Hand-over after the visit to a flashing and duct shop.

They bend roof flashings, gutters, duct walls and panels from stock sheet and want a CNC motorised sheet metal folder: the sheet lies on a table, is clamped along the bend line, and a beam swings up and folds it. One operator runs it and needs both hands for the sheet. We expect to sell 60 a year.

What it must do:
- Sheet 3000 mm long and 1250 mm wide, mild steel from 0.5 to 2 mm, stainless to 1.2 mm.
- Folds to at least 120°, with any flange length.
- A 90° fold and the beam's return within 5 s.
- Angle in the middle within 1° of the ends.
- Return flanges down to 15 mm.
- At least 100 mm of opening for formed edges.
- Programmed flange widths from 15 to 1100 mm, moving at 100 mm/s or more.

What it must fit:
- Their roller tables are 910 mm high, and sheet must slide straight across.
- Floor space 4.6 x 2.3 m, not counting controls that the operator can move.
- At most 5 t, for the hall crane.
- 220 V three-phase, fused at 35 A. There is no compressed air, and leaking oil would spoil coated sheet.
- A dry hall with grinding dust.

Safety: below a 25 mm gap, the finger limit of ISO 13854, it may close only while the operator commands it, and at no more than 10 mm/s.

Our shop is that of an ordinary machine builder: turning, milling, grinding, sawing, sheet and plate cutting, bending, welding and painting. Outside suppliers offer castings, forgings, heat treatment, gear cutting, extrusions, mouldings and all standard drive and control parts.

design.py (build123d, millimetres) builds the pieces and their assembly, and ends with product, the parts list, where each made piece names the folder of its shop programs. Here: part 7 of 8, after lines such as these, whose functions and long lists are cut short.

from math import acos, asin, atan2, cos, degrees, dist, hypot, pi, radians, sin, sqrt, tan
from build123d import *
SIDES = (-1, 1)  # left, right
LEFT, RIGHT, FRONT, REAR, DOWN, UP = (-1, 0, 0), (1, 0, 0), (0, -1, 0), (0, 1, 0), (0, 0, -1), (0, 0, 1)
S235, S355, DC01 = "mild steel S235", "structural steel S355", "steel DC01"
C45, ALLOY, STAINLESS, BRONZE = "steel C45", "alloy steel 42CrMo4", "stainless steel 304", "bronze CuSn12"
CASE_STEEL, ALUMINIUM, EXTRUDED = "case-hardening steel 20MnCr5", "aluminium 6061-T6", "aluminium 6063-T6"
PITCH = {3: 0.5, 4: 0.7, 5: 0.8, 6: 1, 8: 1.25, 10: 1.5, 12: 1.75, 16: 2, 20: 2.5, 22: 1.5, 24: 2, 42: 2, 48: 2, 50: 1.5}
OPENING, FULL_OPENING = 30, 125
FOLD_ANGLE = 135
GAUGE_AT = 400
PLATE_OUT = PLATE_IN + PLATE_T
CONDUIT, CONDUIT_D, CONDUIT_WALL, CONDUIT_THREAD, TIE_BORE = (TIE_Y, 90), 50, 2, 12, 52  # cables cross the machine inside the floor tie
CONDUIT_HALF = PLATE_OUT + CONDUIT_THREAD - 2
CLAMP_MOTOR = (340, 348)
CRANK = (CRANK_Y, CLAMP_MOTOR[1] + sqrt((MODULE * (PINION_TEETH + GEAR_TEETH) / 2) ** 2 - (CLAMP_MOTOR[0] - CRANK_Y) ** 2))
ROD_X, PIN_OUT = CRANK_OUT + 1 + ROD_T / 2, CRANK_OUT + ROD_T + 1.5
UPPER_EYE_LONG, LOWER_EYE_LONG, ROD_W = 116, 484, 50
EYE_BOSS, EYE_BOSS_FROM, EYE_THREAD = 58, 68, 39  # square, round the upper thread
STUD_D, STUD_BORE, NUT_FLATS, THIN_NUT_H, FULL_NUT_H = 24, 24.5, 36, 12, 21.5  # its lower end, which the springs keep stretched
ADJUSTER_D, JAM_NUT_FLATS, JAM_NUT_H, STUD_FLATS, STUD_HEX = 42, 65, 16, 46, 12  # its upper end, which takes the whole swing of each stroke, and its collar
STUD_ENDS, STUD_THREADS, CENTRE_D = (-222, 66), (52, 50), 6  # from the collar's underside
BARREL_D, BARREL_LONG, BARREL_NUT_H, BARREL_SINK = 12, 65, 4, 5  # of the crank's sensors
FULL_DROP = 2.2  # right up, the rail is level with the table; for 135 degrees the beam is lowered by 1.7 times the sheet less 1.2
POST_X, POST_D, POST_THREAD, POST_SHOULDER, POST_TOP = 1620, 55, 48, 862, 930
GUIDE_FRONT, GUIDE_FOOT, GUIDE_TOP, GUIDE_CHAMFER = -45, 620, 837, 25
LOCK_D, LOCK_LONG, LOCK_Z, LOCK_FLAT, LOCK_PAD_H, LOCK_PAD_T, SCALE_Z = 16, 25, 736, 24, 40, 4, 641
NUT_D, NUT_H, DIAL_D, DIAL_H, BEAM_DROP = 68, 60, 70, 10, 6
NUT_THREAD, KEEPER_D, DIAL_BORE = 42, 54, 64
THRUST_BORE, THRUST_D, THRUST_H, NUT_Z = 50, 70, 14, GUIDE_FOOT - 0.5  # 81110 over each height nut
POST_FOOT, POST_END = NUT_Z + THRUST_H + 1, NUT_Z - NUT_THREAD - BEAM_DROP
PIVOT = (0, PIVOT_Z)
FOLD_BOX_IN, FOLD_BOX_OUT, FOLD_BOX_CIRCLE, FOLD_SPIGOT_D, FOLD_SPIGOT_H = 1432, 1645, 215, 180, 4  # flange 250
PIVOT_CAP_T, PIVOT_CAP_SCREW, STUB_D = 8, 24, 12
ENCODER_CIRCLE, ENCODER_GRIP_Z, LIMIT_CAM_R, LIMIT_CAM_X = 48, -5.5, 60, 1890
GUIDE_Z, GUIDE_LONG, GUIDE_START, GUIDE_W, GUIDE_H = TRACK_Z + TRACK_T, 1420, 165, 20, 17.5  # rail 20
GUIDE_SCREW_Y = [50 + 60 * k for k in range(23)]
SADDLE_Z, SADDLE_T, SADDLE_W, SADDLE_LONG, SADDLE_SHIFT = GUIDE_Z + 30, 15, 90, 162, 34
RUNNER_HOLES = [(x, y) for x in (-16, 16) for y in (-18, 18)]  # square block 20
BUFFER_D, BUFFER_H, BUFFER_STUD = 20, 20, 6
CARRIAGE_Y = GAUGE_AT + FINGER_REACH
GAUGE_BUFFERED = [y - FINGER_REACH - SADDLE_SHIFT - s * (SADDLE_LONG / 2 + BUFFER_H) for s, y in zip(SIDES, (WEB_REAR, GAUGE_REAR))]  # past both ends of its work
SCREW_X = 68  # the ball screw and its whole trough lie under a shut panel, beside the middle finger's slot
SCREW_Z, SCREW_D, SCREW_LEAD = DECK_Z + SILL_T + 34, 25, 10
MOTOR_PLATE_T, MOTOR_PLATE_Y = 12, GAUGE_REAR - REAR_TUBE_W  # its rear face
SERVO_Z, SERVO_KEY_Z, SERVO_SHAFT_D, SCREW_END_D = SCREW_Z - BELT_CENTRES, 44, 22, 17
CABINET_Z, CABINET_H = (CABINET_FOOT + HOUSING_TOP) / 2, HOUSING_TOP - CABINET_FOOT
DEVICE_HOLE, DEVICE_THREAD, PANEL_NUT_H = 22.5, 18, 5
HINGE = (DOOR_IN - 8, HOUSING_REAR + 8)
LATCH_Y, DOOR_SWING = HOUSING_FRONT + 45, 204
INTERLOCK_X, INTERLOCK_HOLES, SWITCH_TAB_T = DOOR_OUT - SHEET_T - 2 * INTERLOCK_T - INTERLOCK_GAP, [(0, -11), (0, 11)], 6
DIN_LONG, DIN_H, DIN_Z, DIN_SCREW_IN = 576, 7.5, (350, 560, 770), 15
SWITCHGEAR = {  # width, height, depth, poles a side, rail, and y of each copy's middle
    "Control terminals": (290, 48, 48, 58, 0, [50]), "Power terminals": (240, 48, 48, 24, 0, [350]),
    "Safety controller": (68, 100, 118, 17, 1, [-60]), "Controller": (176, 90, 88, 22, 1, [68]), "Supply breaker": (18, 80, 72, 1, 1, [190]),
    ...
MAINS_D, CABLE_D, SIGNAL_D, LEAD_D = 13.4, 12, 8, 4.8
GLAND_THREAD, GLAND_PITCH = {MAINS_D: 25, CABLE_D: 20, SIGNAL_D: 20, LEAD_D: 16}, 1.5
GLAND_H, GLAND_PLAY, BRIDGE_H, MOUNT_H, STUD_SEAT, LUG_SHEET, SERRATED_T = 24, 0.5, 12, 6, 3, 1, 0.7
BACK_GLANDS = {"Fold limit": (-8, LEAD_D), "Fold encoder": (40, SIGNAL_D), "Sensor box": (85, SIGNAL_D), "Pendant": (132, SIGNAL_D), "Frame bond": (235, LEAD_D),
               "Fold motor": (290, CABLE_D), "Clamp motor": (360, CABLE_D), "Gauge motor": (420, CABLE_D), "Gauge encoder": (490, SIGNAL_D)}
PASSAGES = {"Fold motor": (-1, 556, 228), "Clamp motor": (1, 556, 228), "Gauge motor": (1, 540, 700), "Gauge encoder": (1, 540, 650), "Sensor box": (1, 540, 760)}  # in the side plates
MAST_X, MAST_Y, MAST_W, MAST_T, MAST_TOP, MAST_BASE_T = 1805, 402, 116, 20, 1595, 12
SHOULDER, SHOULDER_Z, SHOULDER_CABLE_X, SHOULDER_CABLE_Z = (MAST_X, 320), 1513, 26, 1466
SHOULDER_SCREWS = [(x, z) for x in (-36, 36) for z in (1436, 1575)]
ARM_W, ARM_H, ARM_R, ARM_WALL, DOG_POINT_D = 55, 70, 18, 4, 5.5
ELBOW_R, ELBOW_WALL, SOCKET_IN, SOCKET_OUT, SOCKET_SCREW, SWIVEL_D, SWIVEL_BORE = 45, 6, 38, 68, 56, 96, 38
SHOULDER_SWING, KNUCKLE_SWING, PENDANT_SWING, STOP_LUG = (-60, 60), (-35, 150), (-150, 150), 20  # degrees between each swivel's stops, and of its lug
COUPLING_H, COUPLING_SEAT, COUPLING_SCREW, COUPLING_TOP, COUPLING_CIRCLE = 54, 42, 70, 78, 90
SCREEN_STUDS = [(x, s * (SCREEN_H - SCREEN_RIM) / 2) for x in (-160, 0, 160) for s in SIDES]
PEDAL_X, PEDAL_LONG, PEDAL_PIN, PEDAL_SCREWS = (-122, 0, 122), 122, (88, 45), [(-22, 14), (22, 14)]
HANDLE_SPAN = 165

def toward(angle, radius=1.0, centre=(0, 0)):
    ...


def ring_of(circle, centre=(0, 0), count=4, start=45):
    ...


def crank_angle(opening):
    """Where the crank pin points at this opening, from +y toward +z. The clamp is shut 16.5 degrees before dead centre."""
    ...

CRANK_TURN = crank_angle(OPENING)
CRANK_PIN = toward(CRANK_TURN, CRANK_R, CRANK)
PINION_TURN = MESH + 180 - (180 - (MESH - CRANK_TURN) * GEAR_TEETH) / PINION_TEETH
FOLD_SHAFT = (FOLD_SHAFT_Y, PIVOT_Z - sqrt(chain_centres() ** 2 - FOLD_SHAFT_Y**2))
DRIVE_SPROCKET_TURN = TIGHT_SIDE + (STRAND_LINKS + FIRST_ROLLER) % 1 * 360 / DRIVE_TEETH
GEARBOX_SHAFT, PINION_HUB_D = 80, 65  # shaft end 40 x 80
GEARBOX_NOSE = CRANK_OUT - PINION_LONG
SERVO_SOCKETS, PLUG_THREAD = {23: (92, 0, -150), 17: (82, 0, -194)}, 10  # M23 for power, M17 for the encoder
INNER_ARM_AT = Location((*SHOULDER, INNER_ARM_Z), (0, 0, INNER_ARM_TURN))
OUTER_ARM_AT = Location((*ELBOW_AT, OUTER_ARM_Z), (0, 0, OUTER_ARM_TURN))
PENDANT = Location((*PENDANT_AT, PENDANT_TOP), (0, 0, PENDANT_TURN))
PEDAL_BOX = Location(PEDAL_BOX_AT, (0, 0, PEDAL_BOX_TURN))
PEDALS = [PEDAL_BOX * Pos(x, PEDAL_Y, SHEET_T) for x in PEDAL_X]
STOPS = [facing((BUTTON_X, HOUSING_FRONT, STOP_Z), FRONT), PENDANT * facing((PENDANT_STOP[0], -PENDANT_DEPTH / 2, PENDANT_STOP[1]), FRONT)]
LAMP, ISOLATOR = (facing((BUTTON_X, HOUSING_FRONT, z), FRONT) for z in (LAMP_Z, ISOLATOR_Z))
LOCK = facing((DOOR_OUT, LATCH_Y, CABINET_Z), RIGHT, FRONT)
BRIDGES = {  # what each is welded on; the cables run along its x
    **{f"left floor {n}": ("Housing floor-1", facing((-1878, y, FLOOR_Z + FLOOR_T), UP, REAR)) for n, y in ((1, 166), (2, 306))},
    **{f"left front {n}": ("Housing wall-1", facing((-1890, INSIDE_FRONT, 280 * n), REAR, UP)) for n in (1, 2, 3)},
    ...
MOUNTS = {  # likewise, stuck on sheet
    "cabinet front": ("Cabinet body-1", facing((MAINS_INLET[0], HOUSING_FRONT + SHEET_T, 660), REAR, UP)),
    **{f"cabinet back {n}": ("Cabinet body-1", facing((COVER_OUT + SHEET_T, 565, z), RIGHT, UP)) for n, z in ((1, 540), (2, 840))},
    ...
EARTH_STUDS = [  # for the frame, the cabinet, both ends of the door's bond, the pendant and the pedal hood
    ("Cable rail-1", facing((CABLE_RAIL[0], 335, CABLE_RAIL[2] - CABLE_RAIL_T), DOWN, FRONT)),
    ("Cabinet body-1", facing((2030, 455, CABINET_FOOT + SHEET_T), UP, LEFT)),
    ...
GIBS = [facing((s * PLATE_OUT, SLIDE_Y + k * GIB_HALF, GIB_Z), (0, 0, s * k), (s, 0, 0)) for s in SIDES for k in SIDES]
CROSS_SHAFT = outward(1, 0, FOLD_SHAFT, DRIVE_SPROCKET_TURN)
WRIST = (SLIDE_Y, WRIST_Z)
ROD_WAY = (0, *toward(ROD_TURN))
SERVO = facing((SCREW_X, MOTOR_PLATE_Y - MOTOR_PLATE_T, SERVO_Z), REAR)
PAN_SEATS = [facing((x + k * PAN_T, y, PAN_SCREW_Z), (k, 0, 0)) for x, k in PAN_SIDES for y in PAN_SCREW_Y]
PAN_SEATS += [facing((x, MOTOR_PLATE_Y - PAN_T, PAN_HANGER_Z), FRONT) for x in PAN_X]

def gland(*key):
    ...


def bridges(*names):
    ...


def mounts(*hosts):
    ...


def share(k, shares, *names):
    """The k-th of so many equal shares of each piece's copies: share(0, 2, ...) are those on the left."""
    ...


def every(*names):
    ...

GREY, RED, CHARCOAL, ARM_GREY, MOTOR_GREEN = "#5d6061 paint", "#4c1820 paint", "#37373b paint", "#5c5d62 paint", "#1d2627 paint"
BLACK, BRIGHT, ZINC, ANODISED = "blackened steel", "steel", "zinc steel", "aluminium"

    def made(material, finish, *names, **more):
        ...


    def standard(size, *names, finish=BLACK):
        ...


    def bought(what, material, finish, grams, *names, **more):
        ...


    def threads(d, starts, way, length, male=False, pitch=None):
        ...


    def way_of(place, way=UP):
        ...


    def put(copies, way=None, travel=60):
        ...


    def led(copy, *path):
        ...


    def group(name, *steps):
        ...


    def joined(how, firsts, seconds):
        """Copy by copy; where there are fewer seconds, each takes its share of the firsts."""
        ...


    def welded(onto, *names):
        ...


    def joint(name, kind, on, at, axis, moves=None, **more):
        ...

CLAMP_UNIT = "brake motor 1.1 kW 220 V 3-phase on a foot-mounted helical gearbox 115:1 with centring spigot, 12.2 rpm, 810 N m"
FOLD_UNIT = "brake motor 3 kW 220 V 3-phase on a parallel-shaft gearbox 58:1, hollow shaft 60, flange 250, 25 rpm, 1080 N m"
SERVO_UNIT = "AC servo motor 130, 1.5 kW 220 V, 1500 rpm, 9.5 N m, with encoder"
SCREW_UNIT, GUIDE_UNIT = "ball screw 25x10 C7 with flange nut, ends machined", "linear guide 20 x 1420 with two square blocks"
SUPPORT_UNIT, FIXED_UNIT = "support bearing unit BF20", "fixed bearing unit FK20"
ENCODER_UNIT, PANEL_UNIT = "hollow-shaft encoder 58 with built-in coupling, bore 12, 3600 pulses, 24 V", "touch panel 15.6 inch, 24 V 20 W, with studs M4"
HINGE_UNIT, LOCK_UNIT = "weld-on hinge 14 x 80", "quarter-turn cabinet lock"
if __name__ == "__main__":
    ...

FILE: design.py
    STOP_UNIT, ISOLATOR_UNIT = "emergency stop switch 22 mm, 2 NC", "lockable rotary handle 22 mm"
    RESET_UNIT = "illuminated push button 22 mm, spring return, 1 NO, LED 24 V"
    SHOULDER_UNIT, KNUCKLE_UNIT, COUPLING_UNIT = (f"support arm {what} 55/70 with friction swivel and end stops" for what in ("wall joint", "intermediate joint", "panel coupling"))
    PEDAL_UNIT = "three-position safety foot switch 24 V, spring return: 2 NO, and 2 NC that open past the pressure point"
    FLANGES = ("Left lower beam flange", "Right lower beam flange")
    FOLD_BOX = ("Folding beam top", "Folding beam sole", "Folding beam back")
    BARREL_THREAD = threads(22, [(0, 0, 0)], DOWN, DEVICE_THREAD, True)

    def socket_threads(way, *places):
        return threads(8, [Vector(p) + Vector(way) * (ARM_W / 2 + 0.1) for p in places or [(SOCKET_SCREW, 0, 0)]], way, ELBOW_WALL - 0.1)

    def gland_set(cable, grips, grams, nut, *names):
        d = GLAND_THREAD[cable]
        return {**bought(f"cable gland M{d}x1.5, {grips}", "PA6", "black plastic", grams, *names, threads=threads(d, [(0, 0, 0)], DOWN, 9, True, GLAND_PITCH)),
                **bought(f"gland lock nut M{d}x1.5", "PA6", "black plastic", 2, nut, threads=threads(d, [(0, 0, 0)], UP, PANEL_NUT_H, False, GLAND_PITCH))}

    def metal_glands(cable, grips, grams, *names):
        """They bond a cable's screen all round to the frame."""
        d = GLAND_THREAD[cable]
        return bought(f"EMC cable gland M{d}x1.5, {grips}", "brass", "chrome", grams, *names, threads=threads(d, [(0, 0, 0)], DOWN, 9, True, GLAND_PITCH))

    pieces = {
        **made(S355, GREY, "Left side plate", "Right side plate", "Pivot boss", "Lower beam web", "Lower beam head", "Lower beam deck", "Lower beam floor",
               "Lower beam back", "Lower beam rib", *FLANGES, "Clamp beam face", "Clamp beam floor", "Clamp beam top", "Clamp beam back", "Left beam end",
               "Right beam end", "Folding beam plate", *FOLD_BOX, "Post guide", "Lower beam diaphragm", "Clamp beam rib", "Clamp beam chord", "Clamp beam keel", "Torque tube", "Tube socket"),
        **made(S235, GREY, "Housing wall", "Left housing top", "Right housing top", "Housing floor", "Cover strip", "Cabinet lug", "Foot base", "Foot back", "Foot gusset",
               "Motor shelf", "Shelf gusset", "Tie tube", "Tie flange", "Tie bridge", "Transport pad", "Gauge tube", "Gauge track", "Gauge sill", "Gauge riser",
               "Table rear tube", "Servo plate", "Gauge leg", "Leg plug", "Sensor tab", "Chassis boss", "Mast base", "Mast plate", "Mast rib", "Shaft tunnel", "Tunnel stay",
               "Switch tab", "Cable rail", "Hatch wall", "Gauge strut", "Gland bar"),
        **made(S355, BLACK, "Lug plate", "Lug eye", "Pinion housing"),
        **made(DC01, GREY, "Inner cover", "Left cover", "Right cover", "Belt guard", "Screw trough", "Rod hood", "Cabinet body", "Cabinet frame", "Cabinet door", "Hatch cover",
               "Left inner pan", "Right inner pan", "Outer pan"),
        **made(S235, RED, "Guard bar", "Guard rim"),
        **made(DC01, RED, "Guard sheet"),
        **made(DC01, CHARCOAL, "Pendant case", "Pendant back", "Pedal hood"),
        **made(S235, CHARCOAL, "Roof bar"),
        **made(DC01, ZINC, "Sensor bracket", "Chain shield", "Slot cover", "Slot apron"),
        **made(S235, ZINC, "Chassis plate"),
        **made(ALLOY, BRIGHT, "Lower blade", "Upper blade", "Folding rail", "Crank shaft", "Rod pin", "Clamp pinion", "Crank gear", "Spring seat"),
        **made(ALLOY, BLACK, "Gauge finger", "Spring plate", "Crowning cam"),
        **made(C45, BRIGHT, "Crowning strip", "Fold shaft", "Crank disc", "Pivot sprocket", "Drive sprocket"),
        **made(C45, GREY, "Slide block", "Slide cap", "Tube journal"),
        **made(C45, BLACK, "Shaft washer", "Nut keeper", "Crank cap", "Pivot cap", "Bearing cap", "Shaft spacer", "Limit cam", "Crank dog", "Lower rod eye", "Gauge saddle", "Nut block"),
        **made(C45, BLACK, "Upper rod eye", threads=threads(ADJUSTER_D, [(0, 0, UPPER_EYE_LONG)], DOWN, EYE_THREAD)),
        **made(ALLOY, BLACK, "Rod stud", threads=[t for d, z, way, long in zip((STUD_D, ADJUSTER_D), STUD_ENDS, (UP, DOWN), STUD_THREADS) for t in threads(d, [(0, 0, z)], way, long, True)]),
        **made(CASE_STEEL, BLACK, "Pivot journal"),
        **made(ALLOY, BLACK, "Beam post", threads=threads(POST_THREAD, [(0, 0, POST_FOOT - GUIDE_TOP)], DOWN, POST_FOOT - POST_END, True)),
        **made(C45, BLACK, "Height nut", threads=threads(POST_THREAD, [(0, 0, 0)], DOWN, NUT_THREAD)),
        **made(BRONZE, "bronze", "Gib", "Thrust washer"),
        **made(STAINLESS, "stainless steel", "Index plate", "Dial ring", "Gib shim", "Narrow table panel", "Middle table panel", "Outer table panel", "Wide table panel"),
        **made(ALUMINIUM, ANODISED, "Finger bar", "Corner bar", "Pendant cheek", "Grab bar"),
        **made(EXTRUDED, "#d4d5d5 paint", "Inner arm tube", "Outer arm tube", "Drop tube"),
        # Screws in what turns or shakes go in with medium thread locker; those that make a setting (lock, rail, strip and cam screws) stay dry
        **standard("ISO4017 M16x50", "Lug bolt"),
        **standard("ISO4762 M20x45", "Post screw"),
        **standard("ISO4762 M16x50", "Clamp gearmotor screw"),
        **standard("ISO4762 M16x45", "Beam screw", "Fold gearmotor screw"),
        **standard("ISO4762 M12x190", "Tensioner screw"),
        **standard("ISO4762 M16x65", "Slide screw"),  # grade 10.9, tightened to 280 N m
        **standard("ISO4762 M12x50", "Sill screw"),
        **standard("ISO4762 M12x30", "Tie screw"),
        **standard("ISO4762 M10x110", "Pinion housing screw"),
        **standard("ISO4762 M10x30", "Upper blade screw", "Slide cap screw"),
        **standard("ISO4762 M10x25", "Lower blade screw", "Cabinet screw", "Mast screw"),
        **standard("ISO4762 M8x65", "Support screw"),
        **standard("ISO4762 M8x40", "Servo screw"),
        **standard("ISO4762 M8x35", "Guard screw", "Finger bar screw"),
        **standard("ISO4762 M8x30", "Shoulder screw"),
        **standard("ISO4762 M8x25", "Gib screw"),
        **standard("ISO4762 M8x16", "Chassis screw"),
        **standard("ISO4762 M6x25", "Ball nut screw", "Screw bearing screw"),
        **standard("ISO4762 M6x20", "Coupling screw"),
        **standard("ISO4762 M6x12", "Bracket screw", "Shield screw", "Handle screw"),
        **standard("ISO4762 M5x45", "Finger screw"),
        **standard("ISO4762 M5x25", "Strip screw"),
        **standard("ISO4762 M5x20", "Guide rail screw"),
        **standard("ISO4762 M5x16", "Saddle screw"),
        **standard("ISO4762 M4x25", "Sensor box screw"),
        **standard("ISO4762 M4x12", "Door switch screw", finish=ZINC),
        **standard("ISO4762 M3x25", "Sensor screw"),
        **standard("ISO4762 M3x16", "Reader screw"),
        **standard("ISO4762 M3x8", "Encoder screw"),
        **standard("ISO7380 M6x12", "Box plug screw", "Inner cover screw", "Hatch screw"),
        **standard("ISO7380 M6x10", "Cover screw"),
        **standard("ISO7380 M5x16", "Cheek screw", finish=ZINC),
        **standard("ISO7380 M5x10", "Table screw", "Belt guard screw", "Trough screw", "Pendant back screw", "Pedal screw", finish=ZINC),
        **standard("ISO7380 M5x8", "Switchgear screw", "Duct screw", finish=ZINC),
        **standard("ISO7380 M4x12", "Vent screw", finish=ZINC),
        **standard("ISO7380 M4x12", "Wiper screw"),
        **standard("ISO7380 M4x8", "Index screw", "Hood screw", "Door magnet screw", "Pan screw", finish=ZINC),
        **standard("ISO10642 M10x50", "Pinion screw"),
        **standard("ISO10642 M10x25", "Shaft screw", "Keeper screw"),
        **standard("ISO10642 M8x45", "Cam screw", finish=ZINC),
        **standard("ISO10642 M8x25", "Crank cap screw", "Pivot cap screw", finish=ZINC),
        **standard("ISO10642 M6x16", "Bearing cap screw", "Dog screw"),
        **standard("ISO4026 M16x25", "Lock screw", finish=GREY),
        **standard("ISO4026 M10x16", "Socket screw", "Vent plug", finish=ZINC),
        **standard("ISO4026 M5x10", "Limit cam screw"),
        **standard("ISO4026 M4x5", "Pulley screw"),
        **standard("ISO4026 M3x4", "Encoder hub screw"),
        **standard("ISO7089 M8", "Servo washer", finish=ZINC),
        **standard("ISO4032 M24x2", "Spring nut"),
        **standard("ISO4032 M16", "Lug nut"),
        **standard("ISO4032 M8", "Servo nut", finish=ZINC),
        **standard("ISO4032 M6", "Earth nut", finish=ZINC),
        **standard("ISO4032 M4", "Touch panel nut", "Vent nut", finish=ZINC),
        **standard("ISO4035 M24x2", "Lower rod nut"),
        **bought("thin nut DIN 936 M42x2", "steel", BLACK, 290, "Upper rod nut", threads=threads(ADJUSTER_D, [(0, 0, 0)], UP, JAM_NUT_H)),
        **standard("ISO4035 M16", "Levelling nut", finish=ZINC),
        **standard("BEARING 6211", "Bearing outer ring", "Bearing inner ring", "Pinion outer ring", "Pinion inner ring", finish=BRIGHT),
        **bought("needle roller bearing RNA 5914, 80x100x40", "bearing steel 100Cr6", BRIGHT, 620, "Pivot bearing"),
        **bought("needle roller bearing RNA 6914, two rows, 80x100x54", "bearing steel 100Cr6", BRIGHT, 860, "Inner pivot bearing"),
        **bought("cylindrical roller thrust bearing 81110, 50x70x14", "bearing steel 100Cr6", BRIGHT, 140, "Height bearing"),
        **bought("hardened dowel pin ISO 8734 20x50", "bearing steel 100Cr6", BRIGHT, 122, "Beam dowel"),
        **bought("dog-point set screw ISO 4028 M8x10", "steel", BLACK, 2.5, "Arm screw", threads=threads(8, [(0, 0, 0)], DOWN, ELBOW_WALL, True)),
        **bought("low-head cap screw DIN 7984 M12x20, 8.8", "steel", BLACK, 28, "Rail screw", threads=threads(12, [(0, 0, 0)], DOWN, 20, True)),
        **bought("toothed lock washer DIN 6798 A 6.4", "spring steel", ZINC, 0.3, "Earth washer"),
        **bought("thick washer DIN 7349 5.3x15x2", "steel", ZINC, 2.4, "Strip washer"),
        **bought("stack of 18 disc springs DIN 2093 A80, 6 packs of 3, free length 100.2", "spring steel", BLACK, 2600, "Disc springs"),
        **bought("parallel key DIN 6885 A 20x12x50", C45, BRIGHT, 86, "Pivot key"),
        **bought("parallel key DIN 6885 A 20x12x45", C45, BRIGHT, 77, "Crank key"),
        **bought("parallel key DIN 6885 A 18x11x125", C45, BRIGHT, 188, "Fold gearmotor key"),
        **bought("parallel key DIN 6885 A 14x9x56", C45, BRIGHT, 52, "Sprocket key"),
        **bought("parallel key DIN 6885 A 12x8x70", C45, BRIGHT, 51, "Pinion key"),
        **bought("parallel key DIN 6885 A 6x6x25", C45, BRIGHT, 7, "Servo key"),
        **bought("parallel key DIN 6885 A 5x5x18", C45, BRIGHT, 3, "Ball screw key"),
        **bought("flanged bush 80x95x44, graphite-plugged bronze, bore F7", "bronze CuAl10", "bronze", 770, "Crank bush"),  # the bushes are ordered to size
        **bought("plain bush 80x90x40, graphite-plugged bronze, bore F7", "bronze CuAl10", "bronze", 410, "Inner crank bush"),
        **bought("plain bush 50x56x35, graphite-plugged bronze, bore F7", "bronze CuAl10", "bronze", 135, "Rod bush"),
        **bought("grease nipple M8", "steel", ZINC, 6, "Grease nipple", "Post nipple", "Pivot nipple", threads=threads(8, [(0, 0, 0)], DOWN, 6, True)),
        **bought("flush rubber blanking plug 26, grey", "rubber NBR", "#5d6061 plastic", 3, "Hole plug"),
        **bought("way wiper 10 x 5, PU lip on a steel carrier, 39 long", "steel", "black rubber", 9, "Way wiper"),
        **bought("shim ring DIN 988 80x100x2", "steel", BRIGHT, 44, "Bearing shim"),
        **bought("peelable shim washer 17x40x1", "stainless steel", "stainless steel", 8, "Gearmotor shim"),
        **bought("rubber buffer 50x30, 80 Shore A, with stud M10", "rubber PU", "black rubber", 105, "Fold buffer", threads=threads(10, [(0, 0, 0)], DOWN, 16, True)),
        **bought(CLAMP_UNIT, "cast iron", MOTOR_GREEN, 53000, "Clamp gearmotor"),
        **bought(CLAMP_UNIT, "steel", BRIGHT, 2100, "Clamp gearmotor shaft", threads=threads(10, [(0, 0, GEARBOX_SHAFT)], DOWN, 22)),

        **bought(FOLD_UNIT, "cast iron", MOTOR_GREEN, 118000, "Fold gearmotor", threads=threads(16, [(0, *p) for p in ring_of(FOLD_BOX_CIRCLE)], RIGHT, 28)),
        **bought(FOLD_UNIT, "steel", BRIGHT, 7600, "Fold gearmotor hub"),
        **bought("roller chain 16B-1, 76 links with connecting link", "steel", BLACK, 5200, "Chain"),
        **bought("rubber-sprung chain tensioner with rider for 16B", "steel", ZINC, 2400, "Chain tensioner"),
        **bought(ENCODER_UNIT, "aluminium", ANODISED, 260, "Fold encoder", threads=threads(3, [(*p, 0) for p in ring_of(ENCODER_CIRCLE, count=3, start=0)], UP, 8)),
        **bought(ENCODER_UNIT, "stainless steel", "stainless steel", 40, "Fold encoder hub", threads=threads(3, [(-STUB_D / 2, 0, ENCODER_GRIP_Z)], LEFT, 4)),
        **bought("inductive proximity sensor 18x18x36, 24 V, 4 mm", "PBT-GF30", "black plastic", 60, "Limit sensor"),
        **bought("inductive proximity sensor M12x1 x 65, flush, 24 V, 4 mm", "brass", "chrome", 35, "Crank sensor", threads=threads(BARREL_D, [(0, 0, 0)], DOWN, BARREL_LONG, True, 1)),
        **bought("thin nut M12x1", "brass", "chrome", 4, "Crank sensor nut", threads=threads(BARREL_D, [(0, 0, 0)], UP, BARREL_NUT_H, False, 1)),
        **bought("magnetic scale tape 10 x 1.7, pole length 5, self-adhesive, 165 long", "stainless steel", "stainless steel", 11, "Scale tape"),
        **bought("magnetic scale sensor 10x25x35, 24 V, A and B, 0.05 a count", "PBT-GF30", "black plastic", 25, "Scale reader"),
        **bought("passive distributor 6 x M8 4-pole, two signals a socket, with moulded 14-core cable", "PBT-GF30", "black plastic", 110, "Sensor box"),
        **bought("galvanised steel conduit IEC 61386 size 50, ends threaded M50x1.5", "steel", ZINC, 8200, "Conduit",
                 threads=[t for z, way in ((0, UP), (2 * CONDUIT_HALF, DOWN)) for t in threads(CONDUIT_D, [(0, 0, z)], way, 2 * CONDUIT_THREAD, True)]),
        **bought("female conduit bush M50x1.5", "PA6", "black plastic", 14, "Conduit bush", threads=threads(CONDUIT_D, [(0, 0, 0)], UP, CONDUIT_THREAD)),
        **bought("self-adhesive cable tie mount 28 x 28", "PA6", "white plastic", 2, "Tie mount"),
        **bought("levelling foot M16, plate 58", "steel", ZINC, 330, "Levelling foot", threads=threads(16, [(0, 0, 25)], UP, 60, True)),
        **bought(GUIDE_UNIT, "bearing steel 100Cr6", BRIGHT, 3120, "Guide rail"),
        **bought(GUIDE_UNIT, "bearing steel 100Cr6", BRIGHT, 300, "Guide block", threads=threads(5, [(*p, SADDLE_Z - GUIDE_Z) for p in RUNNER_HOLES], DOWN, 8)),
        **bought("rubber buffer 20x20 with stud M6", "rubber PU", "black rubber", 14, "Gauge buffer", threads=threads(BUFFER_STUD, [(0, 0, 0)], DOWN, 12, True)),
        **bought(SCREW_UNIT, "bearing steel 100Cr6", BRIGHT, 5000, "Ball screw"),
        **bought(SCREW_UNIT, "bearing steel 100Cr6", BRIGHT, 480, "Ball nut"),
        **bought(SUPPORT_UNIT, "steel", BLACK, 700, "Screw support"),
        **bought(SUPPORT_UNIT, "bearing steel 100Cr6", BRIGHT, 70, "Screw support ring"),
        **bought(FIXED_UNIT, "steel", BLACK, 900, "Screw bearing"),
        **bought(FIXED_UNIT, "bearing steel 100Cr6", BRIGHT, 300, "Screw bearing ring"),
        **bought(SERVO_UNIT, "aluminium", "black paint", 9800, "Gauge servo", threads=[t for d, mouth in SERVO_SOCKETS.items() for t in threads(d, [mouth], LEFT, PLUG_THREAD, True, 1)]),
        **bought(SERVO_UNIT, "steel", BRIGHT, 400, "Gauge servo shaft"),
        **bought("servo power plug M23, 6 pins", "zinc", "chrome", 120, "Servo power plug", threads=threads(23, [(0, 0, 0)], DOWN, PLUG_THREAD, False, 1)),
        **bought("servo signal plug M17, 8 pins", "zinc", "chrome", 55, "Servo encoder plug", threads=threads(17, [(0, 0, 0)], DOWN, PLUG_THREAD, False, 1)),
        **bought("timing pulley 24-5M-15, bore 22, keyed", "aluminium", ANODISED, 45, "Servo pulley", threads=threads(4, [(-SERVO_SHAFT_D / 2, 0, 0)], LEFT, 5.5)),
        **bought("timing pulley 48-5M-15, bore 17, keyed", "aluminium", ANODISED, 240, "Screw pulley", threads=threads(4, [(-SCREW_END_D / 2, 0, 0)], LEFT, 27)),
        **bought("timing belt 450-5M-15", "rubber CR", "black rubber", 27, "Gauge belt"),
        **bought("ball transfer unit 15 with spring clip", "steel", ZINC, 40, "Ball transfer"),
        **bought(HINGE_UNIT, S235, GREY, 90, "Hinge pin half"),
        **bought(HINGE_UNIT, S235, GREY, 55, "Hinge socket half"),
        **bought("self-adhesive hollow door seal 10 x 5.5, soft EPDM sponge, corners bonded", "foam", "black rubber", 30, "Door gasket"),
        **bought(LOCK_UNIT, "zinc", "chrome", 40, "Door lock", threads=BARREL_THREAD),
        **bought(LOCK_UNIT, "zinc", "chrome", 25, "Door lock spindle"),
        **bought(LOCK_UNIT, "steel", ZINC, 22, "Door lock tongue"),
        **bought("coded magnetic safety switch 26x36x13, 24 V, 2 NC, with lead", "PBT-GF30", "black plastic", 45, "Door switch"),
        **bought("coded magnet 26x36x13, inserts M4", "PBT-GF30", "black plastic", 25, "Door magnet", threads=threads(4, [(*p, 0) for p in INTERLOCK_HOLES], UP, 8)),
        **bought(RESET_UNIT, "PA6", "grey plastic", 35, "Reset switch", threads=BARREL_THREAD),
        **bought(RESET_UNIT, "PC", "white plastic", 6, "Reset button"),
        **bought(STOP_UNIT, "PA6", "#e2b321 plastic", 55, "Stop switch", threads=BARREL_THREAD),
        **bought(STOP_UNIT, "PA6", "#e02424 plastic", 15, "Stop button"),
        **bought(ISOLATOR_UNIT, "PA6", "#c8c8c8 plastic", 45, "Isolator", threads=BARREL_THREAD),
        **bought(ISOLATOR_UNIT, "PA6", "black plastic", 30, "Isolator knob"),
        **bought("isolator switch 3-pole 40 A, clip on", "PA6 V0", "grey plastic", 130, "Isolator block"),
        **bought("panel nut M22x1.5", "PA6", "black plastic", 2, "Device nut", threads=threads(22, [(0, 0, 0)], UP, PANEL_NUT_H)),
        **bought("filter fan 150, 220 V 19 W, 55 m3/h, IP54", "PC-ABS V0", "grey plastic", 480, "Filter fan"),
        **bought("outlet filter 150, IP54", "PC-ABS V0", "grey plastic", 190, "Outlet filter"),
        **gland_set(CABLE_D, "6 to 12", 12, "Gland nut", "Gland"),
        **metal_glands(CABLE_D, "7 to 13", 55, "Frame gland", "Signal gland"),
        **metal_glands(LEAD_D, "4.5 to 9", 40, "Lead gland"),
        **gland_set(MAINS_D, "9 to 17", 19, "Mains gland nut", "Mains gland"),
        **bought("flanged earthing weld stud M6x14", S235, "copper", 6, "Earth stud", threads=threads(6, [(0, 0, STUD_SEAT)], UP, 14 - STUD_SEAT, True)),
        **bought("DIN rail 35 x 7.5, 576 long", "steel", ZINC, 200, "DIN rail"),
        **bought("slotted wiring duct 40 x 80, 576 long", "PVC", "grey plastic", 150, "Wiring duct"),
        **bought("slotted wiring duct 40 x 80, 470 long", "PVC", "grey plastic", 120, "Upright duct"),
        **bought("snap-on duct lid 40, 576 long", "PVC", "grey plastic", 50, "Duct lid"),
        **bought("snap-on duct lid 40, 470 long", "PVC", "grey plastic", 40, "Upright lid"),
        **bought("frequency inverter 4 kW 220 V 3-phase, fan-cooled, with brake chopper, brake-release relay, two-channel safe torque off and bus", "PC-ABS V0", "black plastic", 2300, "Fold inverter"),
        **bought("frequency inverter 1.5 kW 220 V 3-phase, fan-cooled, with braking resistor, brake-release relay and two-channel safe torque off", "PC-ABS V0", "black plastic", 1400, "Clamp inverter"),
        **bought("braking resistor 50 ohm 200 W, aluminium-clad, with leads and break thermostat", "aluminium", ANODISED, 600, "Braking resistor"),
        **bought("servo drive 1.5 kW 220 V, fan-cooled, with bus", "PC-ABS V0", "black plastic", 2000, "Servo drive"),
        **bought("circuit breaker 3-pole D25, rail clip", "PA6 V0", "white plastic", 340, "Main breaker"),
        **bought("circuit breaker 3-pole C16, rail clip", "PA6 V0", "white plastic", 330, "Drive breaker"),
        **bought("circuit breaker 2-pole C4, rail clip", "PA6 V0", "white plastic", 220, "Control breaker"),
        **bought("motor protection breaker 6.3 to 10 A, rail clip", "PA6 V0", "grey plastic", 300, "Clamp motor breaker"),
        **bought("contactor 3-pole 32 A, coil 24 V, rail clip", "PA6 V0", "grey plastic", 540, "Line contactor"),
        **bought("relay 2-pole 8 A, coil 24 V, rail clip", "PA6 V0", "black plastic", 60, "Brake relay"),
        **bought("power supply 24 V 100 W, class II, rail clip", "PC-ABS V0", "grey plastic", 270, "Power supply"),
        **bought("electronic circuit breaker 24 V 3 A, rail clip", "PA6 V0", "grey plastic", 60, "Supply breaker"),
        **bought("PLC 24 V, 24 inputs, 16 outputs, counter, RS-485 and drive bus, rail clip", "PC-ABS V0", "grey plastic", 650, "Controller"),
        **bought("configurable safety controller 24 V, PL e, with test pulses, 8 safe outputs and speed monitor, rail clip", "PA6 V0", "#e2b321 plastic", 380, "Safety controller"),
        **bought("plug-in terminal row 58 x 2.5 mm2 with bridges, earth terminals and a coded plug a cable, rail clip", "PA6 V0", "grey plastic", 380, "Control terminals"),
        **bought("plug-in terminal row 24 x 6 mm2 with earth terminals and a coded plug a cable, rail clip", "PA6 V0", "grey plastic", 480, "Power terminals"),
        **bought("earth terminal row 6 x 6 mm2, rail clip", "PA6 V0", "#7fae2a plastic", 170, "Earth terminals"),
        **bought(SHOULDER_UNIT, "aluminium A380", ARM_GREY, 1900, "Shoulder bracket", threads=threads(8, [(x, MAST_Y - SHOULDER[1], z - SHOULDER_Z) for x, z in SHOULDER_SCREWS], FRONT, 12)),
        **bought(SHOULDER_UNIT, "aluminium A380", ARM_GREY, 1100, "Shoulder elbow", threads=socket_threads(REAR)),
        **bought(KNUCKLE_UNIT, "aluminium A380", ARM_GREY, 1100, "Lower knuckle", threads=socket_threads(FRONT)),
        **bought(KNUCKLE_UNIT, "aluminium A380", ARM_GREY, 1100, "Upper knuckle", threads=socket_threads(REAR)),
        **bought("support arm elbow 55/70", "aluminium A380", ARM_GREY, 650, "End elbow", threads=socket_threads(FRONT, (SOCKET_SCREW, 0, 0), (0, 0, -SOCKET_SCREW))),
        **bought(COUPLING_UNIT, "aluminium A380", ARM_GREY, 450, "Coupling socket", threads=socket_threads(REAR, (0, 0, COUPLING_SCREW))),
        **bought(COUPLING_UNIT, "aluminium A380", ARM_GREY, 680, "Pendant coupling", threads=threads(6, [(*p, 0) for p in ring_of(COUPLING_CIRCLE)], UP, 16)),
        **bought(PANEL_UNIT, "PC-ABS V0", "#b4b5b8 plastic", 2100, "Touch panel", threads=threads(4, [(*p, 0) for p in SCREEN_STUDS], DOWN, 10, True)),
        **bought(PANEL_UNIT, "glass", "#34353a plastic", 740, "Touch glass"),
        **bought("bridge handle 165, inserts M6", "PA6-GF30", "black plastic", 110, "Carrying handle", threads=threads(6, [(s * HANDLE_SPAN / 2, 0, 0) for s in SIDES], UP, 14)),
        **bought(PEDAL_UNIT, "aluminium A380", "#4a4a48 paint", 260, "Pedal base", threads=threads(5, [(x, PEDAL_LONG, z) for x, z in PEDAL_SCREWS], FRONT, 11)),
        **bought(PEDAL_UNIT, "aluminium A380", "#6e6662 paint", 120, "Pedal"),
    }

    SIDE_PLATES, HOUSING_TOPS = every("Left side plate", "Right side plate"), every("Left housing top", "Right housing top")
    BEAM_ENDS, CRANKS = every("Left beam end", "Right beam end"), every("Crank disc", "Crank gear")
    COVERS, WALLS = every("Left cover", "Right cover"), every("Housing wall", "Hatch wall")
    TABLE_PANELS = every("Narrow table panel", "Middle table panel", "Outer table panel", "Wide table panel")
    ON_RAILS = [every(*[name for name, unit in SWITCHGEAR.items() if unit[4] == rail]) for rail in range(len(DIN_Z))]
    PIVOT_PIECES = ("Pivot journal", "Beam post", "Post screw", "Nut keeper", "Keeper screw", "Pivot key", "Pivot sprocket", "Pivot cap", "Pivot cap screw")
    ROD_PIECES = ("Lower rod eye", "Upper rod eye", "Rod bush", "Rod stud", "Spring plate", "Disc springs", "Spring seat", "Spring nut", "Lower rod nut", "Upper rod nut")
    COMMANDS = ("clamp", "fold", "open")  # of the pedals, from the left
    HANDS = (("left", LEFT, RIGHT), ("right", RIGHT, LEFT))  # name, outward, inward

    def shaft_ends(*numbers):
        return [f"Shaft {what}-{n}" for n in numbers for what in ("washer", "screw")]

    bodies = {
        "frame": SIDE_PLATES,
        "clamping beam": every("Clamp beam face", "Clamp beam floor", "Clamp beam top", "Clamp beam back", "Clamp beam chord", "Clamp beam keel", "Clamp beam rib", "Vent plug", "Upper blade",
                               "Upper blade screw", "Slide block", "Slide screw", "Hole plug", "Slide cap", "Slide cap screw", "Grease nipple", "Rod hood", "Hood screw",
                               "Scale tape") + BEAM_ENDS + share(1, 2, "Rod pin") + shaft_ends(3, 4),
        "crank": every("Crank shaft", "Crank key", "Crank cap", "Crank cap screw", "Crank dog", "Dog screw") + CRANKS + share(0, 2, "Rod pin") + shaft_ends(1, 2),
        "pinion": every("Clamp gearmotor shaft", "Pinion key", "Clamp pinion", "Pinion inner ring", "Pinion screw") + ["Shaft washer-7"],
        "left rod": share(0, 2, *ROD_PIECES),
        "right rod": share(1, 2, *ROD_PIECES),
        "left pivot": share(0, 2, *PIVOT_PIECES) + every("Fold encoder hub", "Encoder hub screw"),
        "right pivot": share(1, 2, *PIVOT_PIECES) + every("Limit cam", "Limit cam screw"),
        "folding beam": every("Folding beam plate", *FOLD_BOX, "Post guide", "Lock screw", "Index plate", "Index screw", "Box plug screw", "Folding rail", "Rail screw",
                              "Crowning strip", "Strip washer", "Strip screw", "Crowning cam", "Cam screw", "Post nipple", "Height bearing"),
        "left height nut": ["Height nut-1", "Dial ring-1"],
        "right height nut": ["Height nut-2", "Dial ring-2"],
        "fold shaft": every("Fold shaft", "Torque tube", "Tube socket", "Tube journal", "Socket screw", "Bearing inner ring", "Shaft spacer", "Sprocket key", "Drive sprocket",
                            "Fold gearmotor hub", "Fold gearmotor key") + shaft_ends(5, 6),
        "carriage": every("Guide block", "Gauge saddle", "Saddle screw", "Gauge buffer", "Finger bar", "Finger bar screw", "Gauge finger", "Finger screw", "Nut block",
                          "Ball nut", "Ball nut screw"),
        "ball screw": every("Ball screw", "Screw support ring", "Screw bearing ring", "Ball screw key", "Screw pulley") + ["Pulley screw-2"],
        "servo": every("Gauge servo shaft", "Servo key", "Servo pulley") + ["Pulley screw-1"],
        "door": every("Cabinet door", "Hinge socket half", "Door lock", "Door magnet", "Door magnet screw") + ["Cabinet frame-2", "Device nut-5", "Earth stud-4", "Earth washer-4", "Earth nut-4"],
        "latch": every("Door lock spindle", "Door lock tongue"),
        "isolator": ["Isolator knob-1"],
        "cabinet stop": ["Stop button-1"],
        "reset": ["Reset button-1"],
        "inner arm": every("Shoulder elbow", "Inner arm tube", "Lower knuckle") + share(0, 3, "Arm screw"),
        "outer arm": every("Upper knuckle", "Outer arm tube", "End elbow", "Drop tube", "Coupling socket") + every("Arm screw")[2:],
        "pendant": every("Pendant coupling", "Coupling screw", "Pendant case", "Roof bar", "Corner bar", "Pendant back", "Pendant back screw", "Pendant cheek", "Grab bar", "Cheek screw",
                         "Touch panel", "Touch glass", "Touch panel nut") + mounts("Touch panel-1", "Pendant case-1")
        + ["Stop switch-2", "Device nut-4", "Earth stud-5", "Earth washer-5", "Earth nut-5"],
        "pendant stop": ["Stop button-2"],
        "clamp pedal": ["Pedal-1"],
        "fold pedal": ["Pedal-2"],
        "open pedal": ["Pedal-3"],
    }

    joins = [  # MAG fillets: legs of 8 on beams, bosses and lugs, 5 on housings, feet, tie and mast, 3 on tubes and small parts; sheet is TIG stitched
        *welded(SIDE_PLATES, "Housing floor", "Pivot boss"),
        *joined("weld", HOUSING_TOPS, SIDE_PLATES),
        *[join for plates in (SIDE_PLATES, HOUSING_TOPS, every("Housing floor")) for join in joined("weld", WALLS, plates)],
        *welded([HOUSING_TOPS[0], WALLS[1], WALLS[0], HOUSING_TOPS[1], WALLS[3], WALLS[2]], "Cover strip"),
        *welded(WALLS[2:], "Cabinet lug"),
        *joined("weld", WALLS[2:], ["Cable rail-1"]),
        *joined("weld", every("Cabinet lug")[::2], ["Gland bar-1"]),
        *welded("Slot cover", "Slot apron"),
        *welded(WALLS, "Foot base", "Foot back"),
        *welded("Foot base", "Foot back", "Foot gusset"),
        *welded("Foot back", "Foot gusset"),
        *welded("Right side plate", "Motor shelf", "Shelf gusset"),
        *welded("Motor shelf", "Shelf gusset"),
        *welded("Lug plate", "Lug eye"),
        *welded("Guard bar", "Guard rim", "Guard sheet"),
        *welded("Guard rim", "Guard sheet"),
        *welded("Tie tube", "Tie flange"),
        *welded([host for host, _ in BRIDGES.values()], "Tie bridge"),
        *welded([host for host, _ in EARTH_STUDS], "Earth stud"),
        *welded("Lower beam web", "Lower beam head", "Lower beam deck", "Lower beam floor", "Lower beam rib", "Lower beam diaphragm", *FLANGES, "Transport pad"),
        *welded("Lower beam deck", "Lower beam rib", "Lower beam diaphragm", "Lower beam back", *FLANGES),
        *welded("Lower beam floor", "Lower beam rib", "Lower beam diaphragm", "Lower beam back", *FLANGES),
        *welded("Lower beam back", *FLANGES, "Tunnel stay"),
        *welded("Shaft tunnel", "Tunnel stay"),
        *welded("Torque tube", "Tube socket", "Tube journal"),
        *welded("Clamp beam face", "Clamp beam floor", "Clamp beam top"),
        *[join for plate in ("face", "floor", "top") for join in welded(f"Clamp beam {plate}", "Clamp beam rib")],
        *welded("Clamp beam back", "Clamp beam floor", "Clamp beam top", "Clamp beam keel"),
        *welded("Clamp beam top", "Clamp beam chord"),
        *welded("Clamp beam floor", "Clamp beam keel"),
        *[join for plate in ("face", "floor", "top", "back") for join in welded(f"Clamp beam {plate}", "Left beam end", "Right beam end")],
        *[join for plate in ("plate", "back") for join in welded(f"Folding beam {plate}", "Folding beam top", "Folding beam sole", "Post guide")],
        *welded("Gauge sill", "Gauge tube", "Gauge strut"),
        *welded("Servo plate", "Gauge strut"),
        *welded("Gauge tube", "Gauge track", "Gauge riser", "Gauge leg"),
        *welded(["Gauge tube-2"], "Sensor tab"),
        *welded("Gauge leg", "Leg plug"),
        *welded("Table rear tube", "Gauge riser", "Servo plate"),
        *welded(every("Cabinet body", "Cabinet door"), "Cabinet frame"),
        *welded("Cabinet body", "Chassis boss", "Hinge pin half", "Switch tab"),
        *welded("Cabinet door", "Hinge socket half"),
        *welded("Mast base", "Mast plate", "Mast rib"),
        *welded("Mast plate", "Mast rib"),
        *welded("Pendant case", "Roof bar"),
        *joined("press", every("Beam dowel"), every(*FLANGES)),
        *joined("press", every("Crank bush"), SIDE_PLATES),
        *joined("press", every("Inner pivot bearing"), SIDE_PLATES),
        *joined("press", every("Pivot bearing"), every("Pivot boss")),
        *joined("press", every("Beam post"), every("Pivot journal")),
        *joined("press", every("Height bearing"), every("Post guide")),
        *joined("press", every("Pinion inner ring", "Pinion outer ring"), every("Clamp pinion", "Pinion housing")),
        *joined("press", every("Inner crank bush"), every("Lower beam rib")),
        *joined("press", every("Hole plug"), every("Slide block")),
        *joined("press", every("Rod pin"), CRANKS + every("Slide block")),
        *joined("press", CRANKS, ["Crank shaft-1"]),
        *joined("press", every("Rod bush"), ["Lower rod eye-1", "Upper rod eye-1", "Lower rod eye-2", "Upper rod eye-2"]),
        *joined("press", every("Bearing inner ring"), every("Fold shaft", "Tube journal")),
        *joined("press", every("Dial ring"), every("Height nut")),
        *joined("press", every("Screw support ring", "Screw bearing ring"), ["Ball screw-1"]),  # close push fits, kept by the units' own circlip and lock nut
        *joined("snap", every("Ball transfer"), TABLE_PANELS),
        ["Door gasket-1", "Cabinet frame-1", "glue"],
        *joined("glue", every("Gib shim"), every("Gib")),
        ["Touch glass-1", "Touch panel-1", "glue"],
        ["Scale tape-1", "Right beam end-1", "glue"],
        *joined("glue", every("Tie mount"), [host for host, _ in MOUNTS.values()]),
        ["Isolator block-1", "Isolator-1", "clamp"],
        *joined("snap", every("Duct lid", "Upright lid"), every("Wiring duct", "Upright duct")),
        *[join for units, rail in zip(ON_RAILS, every("DIN rail")) for join in joined("clamp", units, [rail])],
    ]

    CRANK_SHUT, CRANK_OPEN = (crank_angle(opening) - CRANK_TURN for opening in (0, FULL_OPENING))
    CRANK_GRIP = crank_angle(2) - CRANK_TURN
    NUT_TURN = 360 * BEAM_DROP / PITCH[POST_THREAD]
    NUT_SET = 360 * FULL_DROP / PITCH[POST_THREAD]  # for a sheet of 2
    GAUGE_RANGE = [y - GAUGE_AT for y in GAUGE_BUFFERED]

    joints = [
        joint("fold", "hinge", "frame", (-PLATE_OUT, *PIVOT), LEFT, "left pivot", range=[0, FOLD_ANGLE]),
        joint("fold shaft", "hinge", "frame", (0, *FOLD_SHAFT), LEFT),
        joint("right pivot", "hinge", "frame", (PLATE_OUT, *PIVOT), LEFT),
        # The folding beam rides on both posts, and both nuts are turned together with the lock screws slack
        joint("beam height", "slide", "left pivot", (-POST_X, 0, LOCK_Z), DOWN, "folding beam", range=[0, BEAM_DROP], holds_by=["Lock screw-1", "Beam post-1"]),
        joint("left height nut", "screw", "left pivot", (-POST_X, 0, NUT_Z), DOWN, pitch=PITCH[POST_THREAD], range=[0, NUT_TURN], after={"right height nut": NUT_TURN}),
        joint("right height nut", "screw", "right pivot", (POST_X, 0, NUT_Z), DOWN, pitch=PITCH[POST_THREAD], range=[0, NUT_TURN]),
        joint("crank", "hinge", "frame", (0, *CRANK), RIGHT, range=[CRANK_OPEN, CRANK_SHUT]),
        joint("pinion", "hinge", "frame", (GEARBOX_NOSE, *CLAMP_MOTOR), RIGHT),
        joint("left rod", "hinge", "crank", (-ROD_X, *CRANK_PIN), RIGHT),
        joint("right rod", "hinge", "crank", (ROD_X, *CRANK_PIN), RIGHT),
        joint("clamp", "slide", "frame", (0, *WRIST), UP, "clamping beam", range=[-OPENING, FULL_OPENING - OPENING]),
        joint("gauge", "slide", "frame", (SCREW_X, CARRIAGE_Y, SCREW_Z), REAR, "carriage", range=GAUGE_RANGE),
        joint("ball screw", "hinge", "frame", (SCREW_X, MOTOR_PLATE_Y, SCREW_Z), FRONT),
        joint("servo", "hinge", "frame", SERVO.position, FRONT),
        joint("door", "hinge", "frame", (*HINGE, CABINET_Z), UP, range=[0, DOOR_SWING], after={"latch": 90}, lifts_off=True, holds_by="hand"),
        joint("latch", "hinge", "door", LOCK.position, RIGHT, range=[0, 90], holds_by=["Door lock-1", "Door lock spindle-1"]),
        joint("isolator", "hinge", "frame", ISOLATOR.position, FRONT, range=[0, 90], holds_by=["Isolator-1", "Isolator knob-1"]),
        joint("cabinet stop", "slide", "frame", STOPS[0].position, REAR, range=[0, 4], holds_by=["Stop switch-1", "Stop button-1"]),
        joint("reset", "slide", "frame", LAMP.position, REAR, range=[0, 3]),
        joint("inner arm", "hinge", "frame", INNER_ARM_AT.position, UP, range=SHOULDER_SWING, holds_by=["Shoulder bracket-1", "Shoulder elbow-1"]),
        joint("outer arm", "hinge", "inner arm", OUTER_ARM_AT.position, UP, range=KNUCKLE_SWING, holds_by=["Lower knuckle-1", "Upper knuckle-1"]),
        joint("pendant", "hinge", "outer arm", PENDANT.position, UP, range=PENDANT_SWING, holds_by=["Coupling socket-1", "Pendant coupling-1"]),
        joint("pendant stop", "slide", "pendant", STOPS[1].position, way_of(PENDANT, REAR), range=[0, 4], holds_by=["Stop switch-2", "Stop button-2"]),
        # A pedal keeps no setting: its own spring lifts it when the foot leaves
        *[joint(f"{name} pedal", "hinge", "frame", (place * Pos(0, *PEDAL_PIN)).position, way_of(place, RIGHT), range=[0, 10], holds_by=[f"Pedal base-{n}", f"Pedal-{n}"])
          for n, name, place in zip((1, 2, 3), COMMANDS, PEDALS)],
    ]

    def side_frame(k):
        """Welded and bored, then given its bearings, pivot and gibs."""
        hand, out, inward = HANDS[k]
        steps = [put(SIDE_PLATES[k]), put(share(k, 2, "Pivot boss"), out), put(share(k, 2, "Housing floor"), out, 200), put(HOUSING_TOPS[k], UP)]
        for corner, way in ((2 * k, FRONT), (2 * k + 1, REAR)):
            steps += [put(WALLS[corner], way, 80), *[put(share(corner, 4, name), way, 80) for name in ("Foot base", "Foot back", "Foot gusset")]]
        steps += [put(bridges(hand), out, 120), put(share(k, 2, "Cover strip"), out), put([gland(name, "frame") for name in PASSAGES if PASSAGES[name][0] == SIDES[k]], out, 220)]
        if hand == "right":
            steps += [put(bridges("riser"), out, 120), put(bridges("side plate"), inward), put("Cable rail-1", out, 80), led("Earth stud-1", (0, 0, -30), (120, 0, 0)), put(every("Cabinet lug"), out, 80),
                      put("Gland bar-1", out), put([gland(name, "bar") for name in BACK_GLANDS], out),
                      put("Motor shelf-1", inward), put("Shelf gusset-1", inward, 280), put(every("Gearmotor shim"), UP),
                      put(every("Clamp gearmotor", "Clamp gearmotor shaft"), inward, 400), put(every("Clamp gearmotor screw"), UP, 260)]
        bearings, washers = share(k, 2, "Inner pivot bearing", "Pivot bearing"), share(k, 2, "Thrust washer")
        return [group(f"{hand} journal", put(share(k, 2, "Pivot journal")), put(share(k, 2, "Beam post"), DOWN, 100), put(share(k, 2, "Post screw"), UP), put(washers[0], out, 220)),
                *[group(f"gib {n + 1}", put(share(n, 4, "Gib")), put(share(n, 4, "Gib shim"), way_of(GIBS[n], REAR))) for n in (2 * k, 2 * k + 1)],
                group(f"{hand} slot cover", put(share(k, 2, "Slot cover")), put(share(k, 2, "Slot apron"), inward)),
                group(f"{hand} frame", *steps, put(bearings[0], inward), put(bearings[1], out, 180), put(f"@{hand} journal", inward, 300),
                      put(washers[1], out, 180), *[put(f"@gib {2 * k + n}", out, 260) for n in (1, 2)], put(f"@{hand} slot cover", out, 260),
                      put(share(k, 2, "Gib screw"), out, 240), put(share(k, 2, "Pivot nipple"), REAR, 20), put(share(k, 2, "Way wiper"), UP), put(share(k, 2, "Wiper screw"), UP))]

    def pull_rod(k):
        """The springs go into the yoke from the side, and the nut draws them up to their fitted length."""
        hand, out, _ = HANDS[k]
        return [group(f"{hand} springs", put(share(k, 2, "Spring seat")), put(share(k, 2, "Disc springs"), ROD_WAY, 105), put(share(k, 2, "Spring plate"), ROD_WAY)),
                group(f"{hand} rod", put(share(k, 2, "Lower rod eye")), put(f"@{hand} springs", out), put(share(k, 2, "Rod stud"), ROD_WAY, 220),
                      *[led(f"{name}-{k + 1}", tuple(-drop * v for v in ROD_WAY), (60 * out[0], 0, 0)) for name, drop in (("Spring nut", 41), ("Lower rod nut", 22))],
                      put(share(k, 2, "Upper rod nut"), ROD_WAY), put(share(k, 2, "Upper rod eye"), ROD_WAY), put(share(k, 2, "Rod bush"), out))]

    def earthed(n):
        return [put(f"Earth {what}-{n}", way_of(EARTH_STUDS[n - 1][1]), 20) for what in ("washer", "nut")]

    def keys(copies, turn):
        """Laid into their seats from the side, then out through the housing's open end."""
        return [put(copy, (0, *toward(turn + 180 * n)), 15) for n, copy in enumerate(copies)]

    def side_drive(k):
        hand, out, inward = HANDS[k]

        def fit(*names):
            return put([copy for name in names for copy in ([name] if "-" in name or "@" in name else share(k, 2, name))], out, 280)

        dogs = [put(every("Crank dog"), inward), put(every("Dog screw"), inward)] if hand == "right" else []
        steps = [fit("Crank bush"), fit("Bearing outer ring", "Bearing inner ring"), *([fit("Bearing shim-1")] if hand == "left" else []), fit("Bearing cap"), fit("Bearing cap screw"),
                 fit("Shaft spacer"), *keys(share(k, 2, "Crank key"), CRANK_TURN + 90), group(f"{hand} crank", put(CRANKS[k]), put(f"Rod pin-{k + 1}", out), *dogs), fit(f"@{hand} crank"),
                 fit("Crank cap"), fit("Crank cap screw")]
        if hand == "right":
            steps += [*keys(["Pinion key-1"], PINION_TURN), fit("Clamp pinion-1"), fit("Pinion housing-1"), fit(*every("Pinion housing screw")),
                      fit("Pinion outer ring-1", "Pinion inner ring-1"), fit("Shaft washer-7"), fit("Pinion screw-1")]
        steps += [*pull_rod(k), fit(f"@{hand} rod"), *keys(share(k, 2, "Pivot key"), 90), *keys(share(k, 2, "Sprocket key"), DRIVE_SPROCKET_TURN), fit("Drive sprocket"),
                  fit(*[f"Shaft washer-{k + n}" for n in (1, 3, 5)]), fit(*[f"Shaft screw-{k + n}" for n in (1, 3, 5)]),
                  fit("Rod hood"), put(share(2 * k, 4, "Hood screw"), FRONT, 20), put(share(2 * k + 1, 4, "Hood screw"), REAR, 20), fit("Chain shield"), put(share(k, 2, "Shield screw"), DOWN, 30),
                  fit("Pivot sprocket"), fit("Pivot cap"), fit("Pivot cap screw"), fit("Chain tensioner"), fit("Tensioner screw"), {"put": share(k, 2, "Chain"), "in_place": "opened"}]
        if hand == "left":
            steps += [group("encoder", put("Sensor bracket-1"), put(every("Fold encoder", "Fold encoder hub"), out), put(every("Encoder screw"), inward), put("Encoder hub screw-1", DOWN)),
                      fit("@encoder")]
        else:
            steps += [fit("Sensor bracket"), fit("Limit cam-1"), put("Limit cam screw-1", REAR, 20), fit("Limit sensor-1"), fit(*share(0, 3, "Sensor screw"))]
        return steps + [led(screw, (0, 0, -20), (0, s * 40, 0), (out[0] * 120, 0, 0)) for s, screw in zip(SIDES, share(k, 2, "Bracket screw"))]

    def side_skin(k):
        hand, out, inward = HANDS[k]
        screws, steps = share(k, 2, "Cover screw"), []
        for corner, way in ((2 * k, FRONT), (2 * k + 1, REAR)):
            steps += [group(f"lug {corner + 1}", put(share(corner, 4, "Lug plate")), put(share(corner, 4, "Lug eye"), way)), put(f"@lug {corner + 1}", way),
                      put(share(corner, 4, "Lug bolt"), way, 120), *[led(nut, (0, -50 * way[1], 0), (220 * out[0], 0, 0)) for nut in share(corner, 4, "Lug nut")]]
        return [*steps, put(COVERS[k], out), put(screws[:2], UP), put(screws[2:], REAR),
                group(f"{hand} guard", put(share(k, 2, "Guard bar")), put(share(k, 2, "Guard rim"), out), put(share(k, 2, "Guard sheet"), out)),
                put(f"@{hand} guard", FRONT, 120), put(share(k, 2, "Guard screw"), FRONT)]

    def in_pendant(copies, way, travel=130):
        return put(copies, way_of(PENDANT, way), travel)

    def in_pedal_box(copies, way, travel=30):
        return put(copies, way_of(PEDAL_BOX, way), travel)

    covered_screws = [screw for screw, y in zip(every("Guide rail screw"), 2 * GUIDE_SCREW_Y) if abs(GUIDE_START + y - CARRIAGE_Y - SADDLE_SHIFT) < SADDLE_LONG / 2 + 10]
    open_screws = [screw for screw in every("Guide rail screw") if screw not in covered_screws]

    order = [
        *side_frame(0),
        *side_frame(1),
        group("lower beam", put("Lower beam web-1"), put(every("Lower beam rib", "Lower beam diaphragm"), REAR), put("Lower beam deck-1", REAR, 160), put("Lower beam floor-1", REAR, 160), put("Lower beam back-1", REAR),
              put(every(*FLANGES), REAR, 180), put("Lower beam head-1", UP), put(every("Transport pad"), DOWN), put(bridges("beam") + every("Tunnel stay"), REAR), put("Shaft tunnel-1", REAR),
              *[put(share(k, 2, "Inner crank bush", "Beam dowel"), HANDS[k][1], 380) for k in (0, 1)], put(every("Fold buffer"), FRONT), put("Sensor box-1", UP), put(every("Sensor box screw"), UP)),
        group("floor tie", put("Tie tube-1"), put("Tie flange-1", LEFT), put("Tie flange-2", RIGHT)),
        put("@left frame"),
        put("@lower beam", RIGHT, 200), put(share(0, 2, "Beam screw"), LEFT, 300),
        put("@floor tie", RIGHT), put(share(0, 2, "Tie screw"), RIGHT),
        {"put": every("Fold gearmotor", "Fold gearmotor hub"), "path": [(FOLD_SPIGOT_H + 2, 0, 0), (0, 320, 0)]}, put(every("Fold gearmotor screw"), LEFT, 300),
        group("fold shaft", put("Fold shaft-1"), put(every("Fold gearmotor key"), way_of(CROSS_SHAFT, RIGHT), 15)), put("@fold shaft", LEFT, 700),
        group("torque tube", put("Torque tube-1"), put("Tube socket-1", LEFT, 120), put("Tube journal-1", RIGHT, 120)),
        put("@torque tube", RIGHT, 3200), led("Socket screw-1", (0, *toward(DRIVE_SPROCKET_TURN + 180, 60)), (0, 400, 0)),
        put("@right frame", RIGHT, 600), put(share(1, 2, "Beam screw"), RIGHT, 300), put(share(1, 2, "Tie screw"), LEFT),
        put("Conduit-1", LEFT, 3700), *[put(share(k, 2, "Conduit bush"), out, 20) for k, (_, out, _) in enumerate(HANDS)],
        put(every("Inner cover"), FRONT, 300), put(share(0, 2, "Inner cover screw"), RIGHT), put(share(1, 2, "Inner cover screw"), LEFT),
        put("Lower blade-1", UP), put(every("Lower blade screw"), UP),
        put("Crank shaft-1", LEFT, 3750),
        # folding beam
        group("folding beam", put("Folding beam plate-1"), put(every("Folding beam top", "Folding beam sole"), REAR), put("Folding beam back-1", REAR),
              put("Post guide-1", LEFT), put("Post guide-2", RIGHT), put(every("Height bearing"), DOWN),
              put(every("Crowning cam", "Index plate"), FRONT), put(every("Cam screw", "Index screw", "Box plug screw"), FRONT), put("Crowning strip-1", FRONT), put(every("Strip washer"), REAR), put(every("Strip screw", "Post nipple"), REAR, 120)),
        *[group(f"height nut {n}", put(f"Height nut-{n}"), put(f"Dial ring-{n}", UP)) for n in (1, 2)],
        led("@folding beam", (0, 0, -290), (0, -450, 0)), *[put(f"@height nut {n}", DOWN, 80) for n in (1, 2)], put(every("Nut keeper"), DOWN), put(every("Keeper screw"), DOWN), put(every("Lock screw"), FRONT),
        put("Folding rail-1", FRONT, 300), put(every("Rail screw"), FRONT),
        # back gauge and table
        group("carriage", put("Finger bar-1"), put(every("Gauge finger"), UP), put(every("Finger screw"), UP)),
        group("ball screw", put(every("Ball screw", "Ball nut")), put("Nut block-1", FRONT, 500), put(every("Ball nut screw"), REAR), put(every("Screw support", "Screw support ring"), FRONT)),
        group("back gauge", put("Gauge sill-1"), put("Gauge tube-1", LEFT), put("Gauge tube-2", RIGHT), put(every("Gauge track"), UP), put(every("Gauge leg"), DOWN), put(every("Gauge riser"), REAR),
              put("Table rear tube-1", UP, 80), put("Servo plate-1", FRONT), put(every("Gauge strut"), UP, 130), put(every("Leg plug"), DOWN), put(every("Sensor tab"), LEFT),
              put(bridges("gauge"), DOWN), put(every("Levelling nut"), DOWN), put(every("Levelling foot"), DOWN),
              put(every("Guide rail", "Guide block"), FRONT, 1450), put(open_screws, UP, 150),
              {**put(covered_screws, UP, 150), "aside": {runner: (0, 300, 0) for runner in every("Guide block")}},
              put(every("Gauge saddle"), UP), put(every("Saddle screw"), UP), put(share(0, 2, "Gauge buffer"), FRONT), put(share(1, 2, "Gauge buffer"), REAR),
              put("Screw trough-1", UP, 200), put(share(0, 2, "Trough screw"), UP, 100), put(share(1, 2, "Trough screw"), FRONT),
              led("@ball screw", (0, -80, 0), (0, 0, 200)), put(every("Support screw"), UP, 80), put(every("Screw bearing", "Screw bearing ring"), REAR, 100), put(every("Screw bearing screw"), REAR),
              put(every("Gauge servo", "Gauge servo shaft"), FRONT, 80), put(every("Servo screw"), FRONT), put(every("Servo washer"), REAR), put(every("Servo nut"), REAR),
              put(every("Servo key", "Ball screw key"), RIGHT, 15), put(every("Servo pulley", "Screw pulley"), REAR), put(every("Pulley screw"), LEFT),
              {"put": ["Gauge belt-1"], "in_place": "wound"}, put("Belt guard-1", REAR, 80), put(every("Belt guard screw"), REAR, 80),  # the endless belt goes on with its pulleys
              put(every("Limit sensor")[1:], LEFT), put(every("Sensor screw")[2:], LEFT), put("@carriage", UP, 100), put(every("Finger bar screw"), UP, 100),
              put(every("Left inner pan", "Right inner pan", "Outer pan"), DOWN, 200), *[put(screw, way_of(seat), 20) for screw, seat in zip(every("Pan screw"), PAN_SEATS)]),
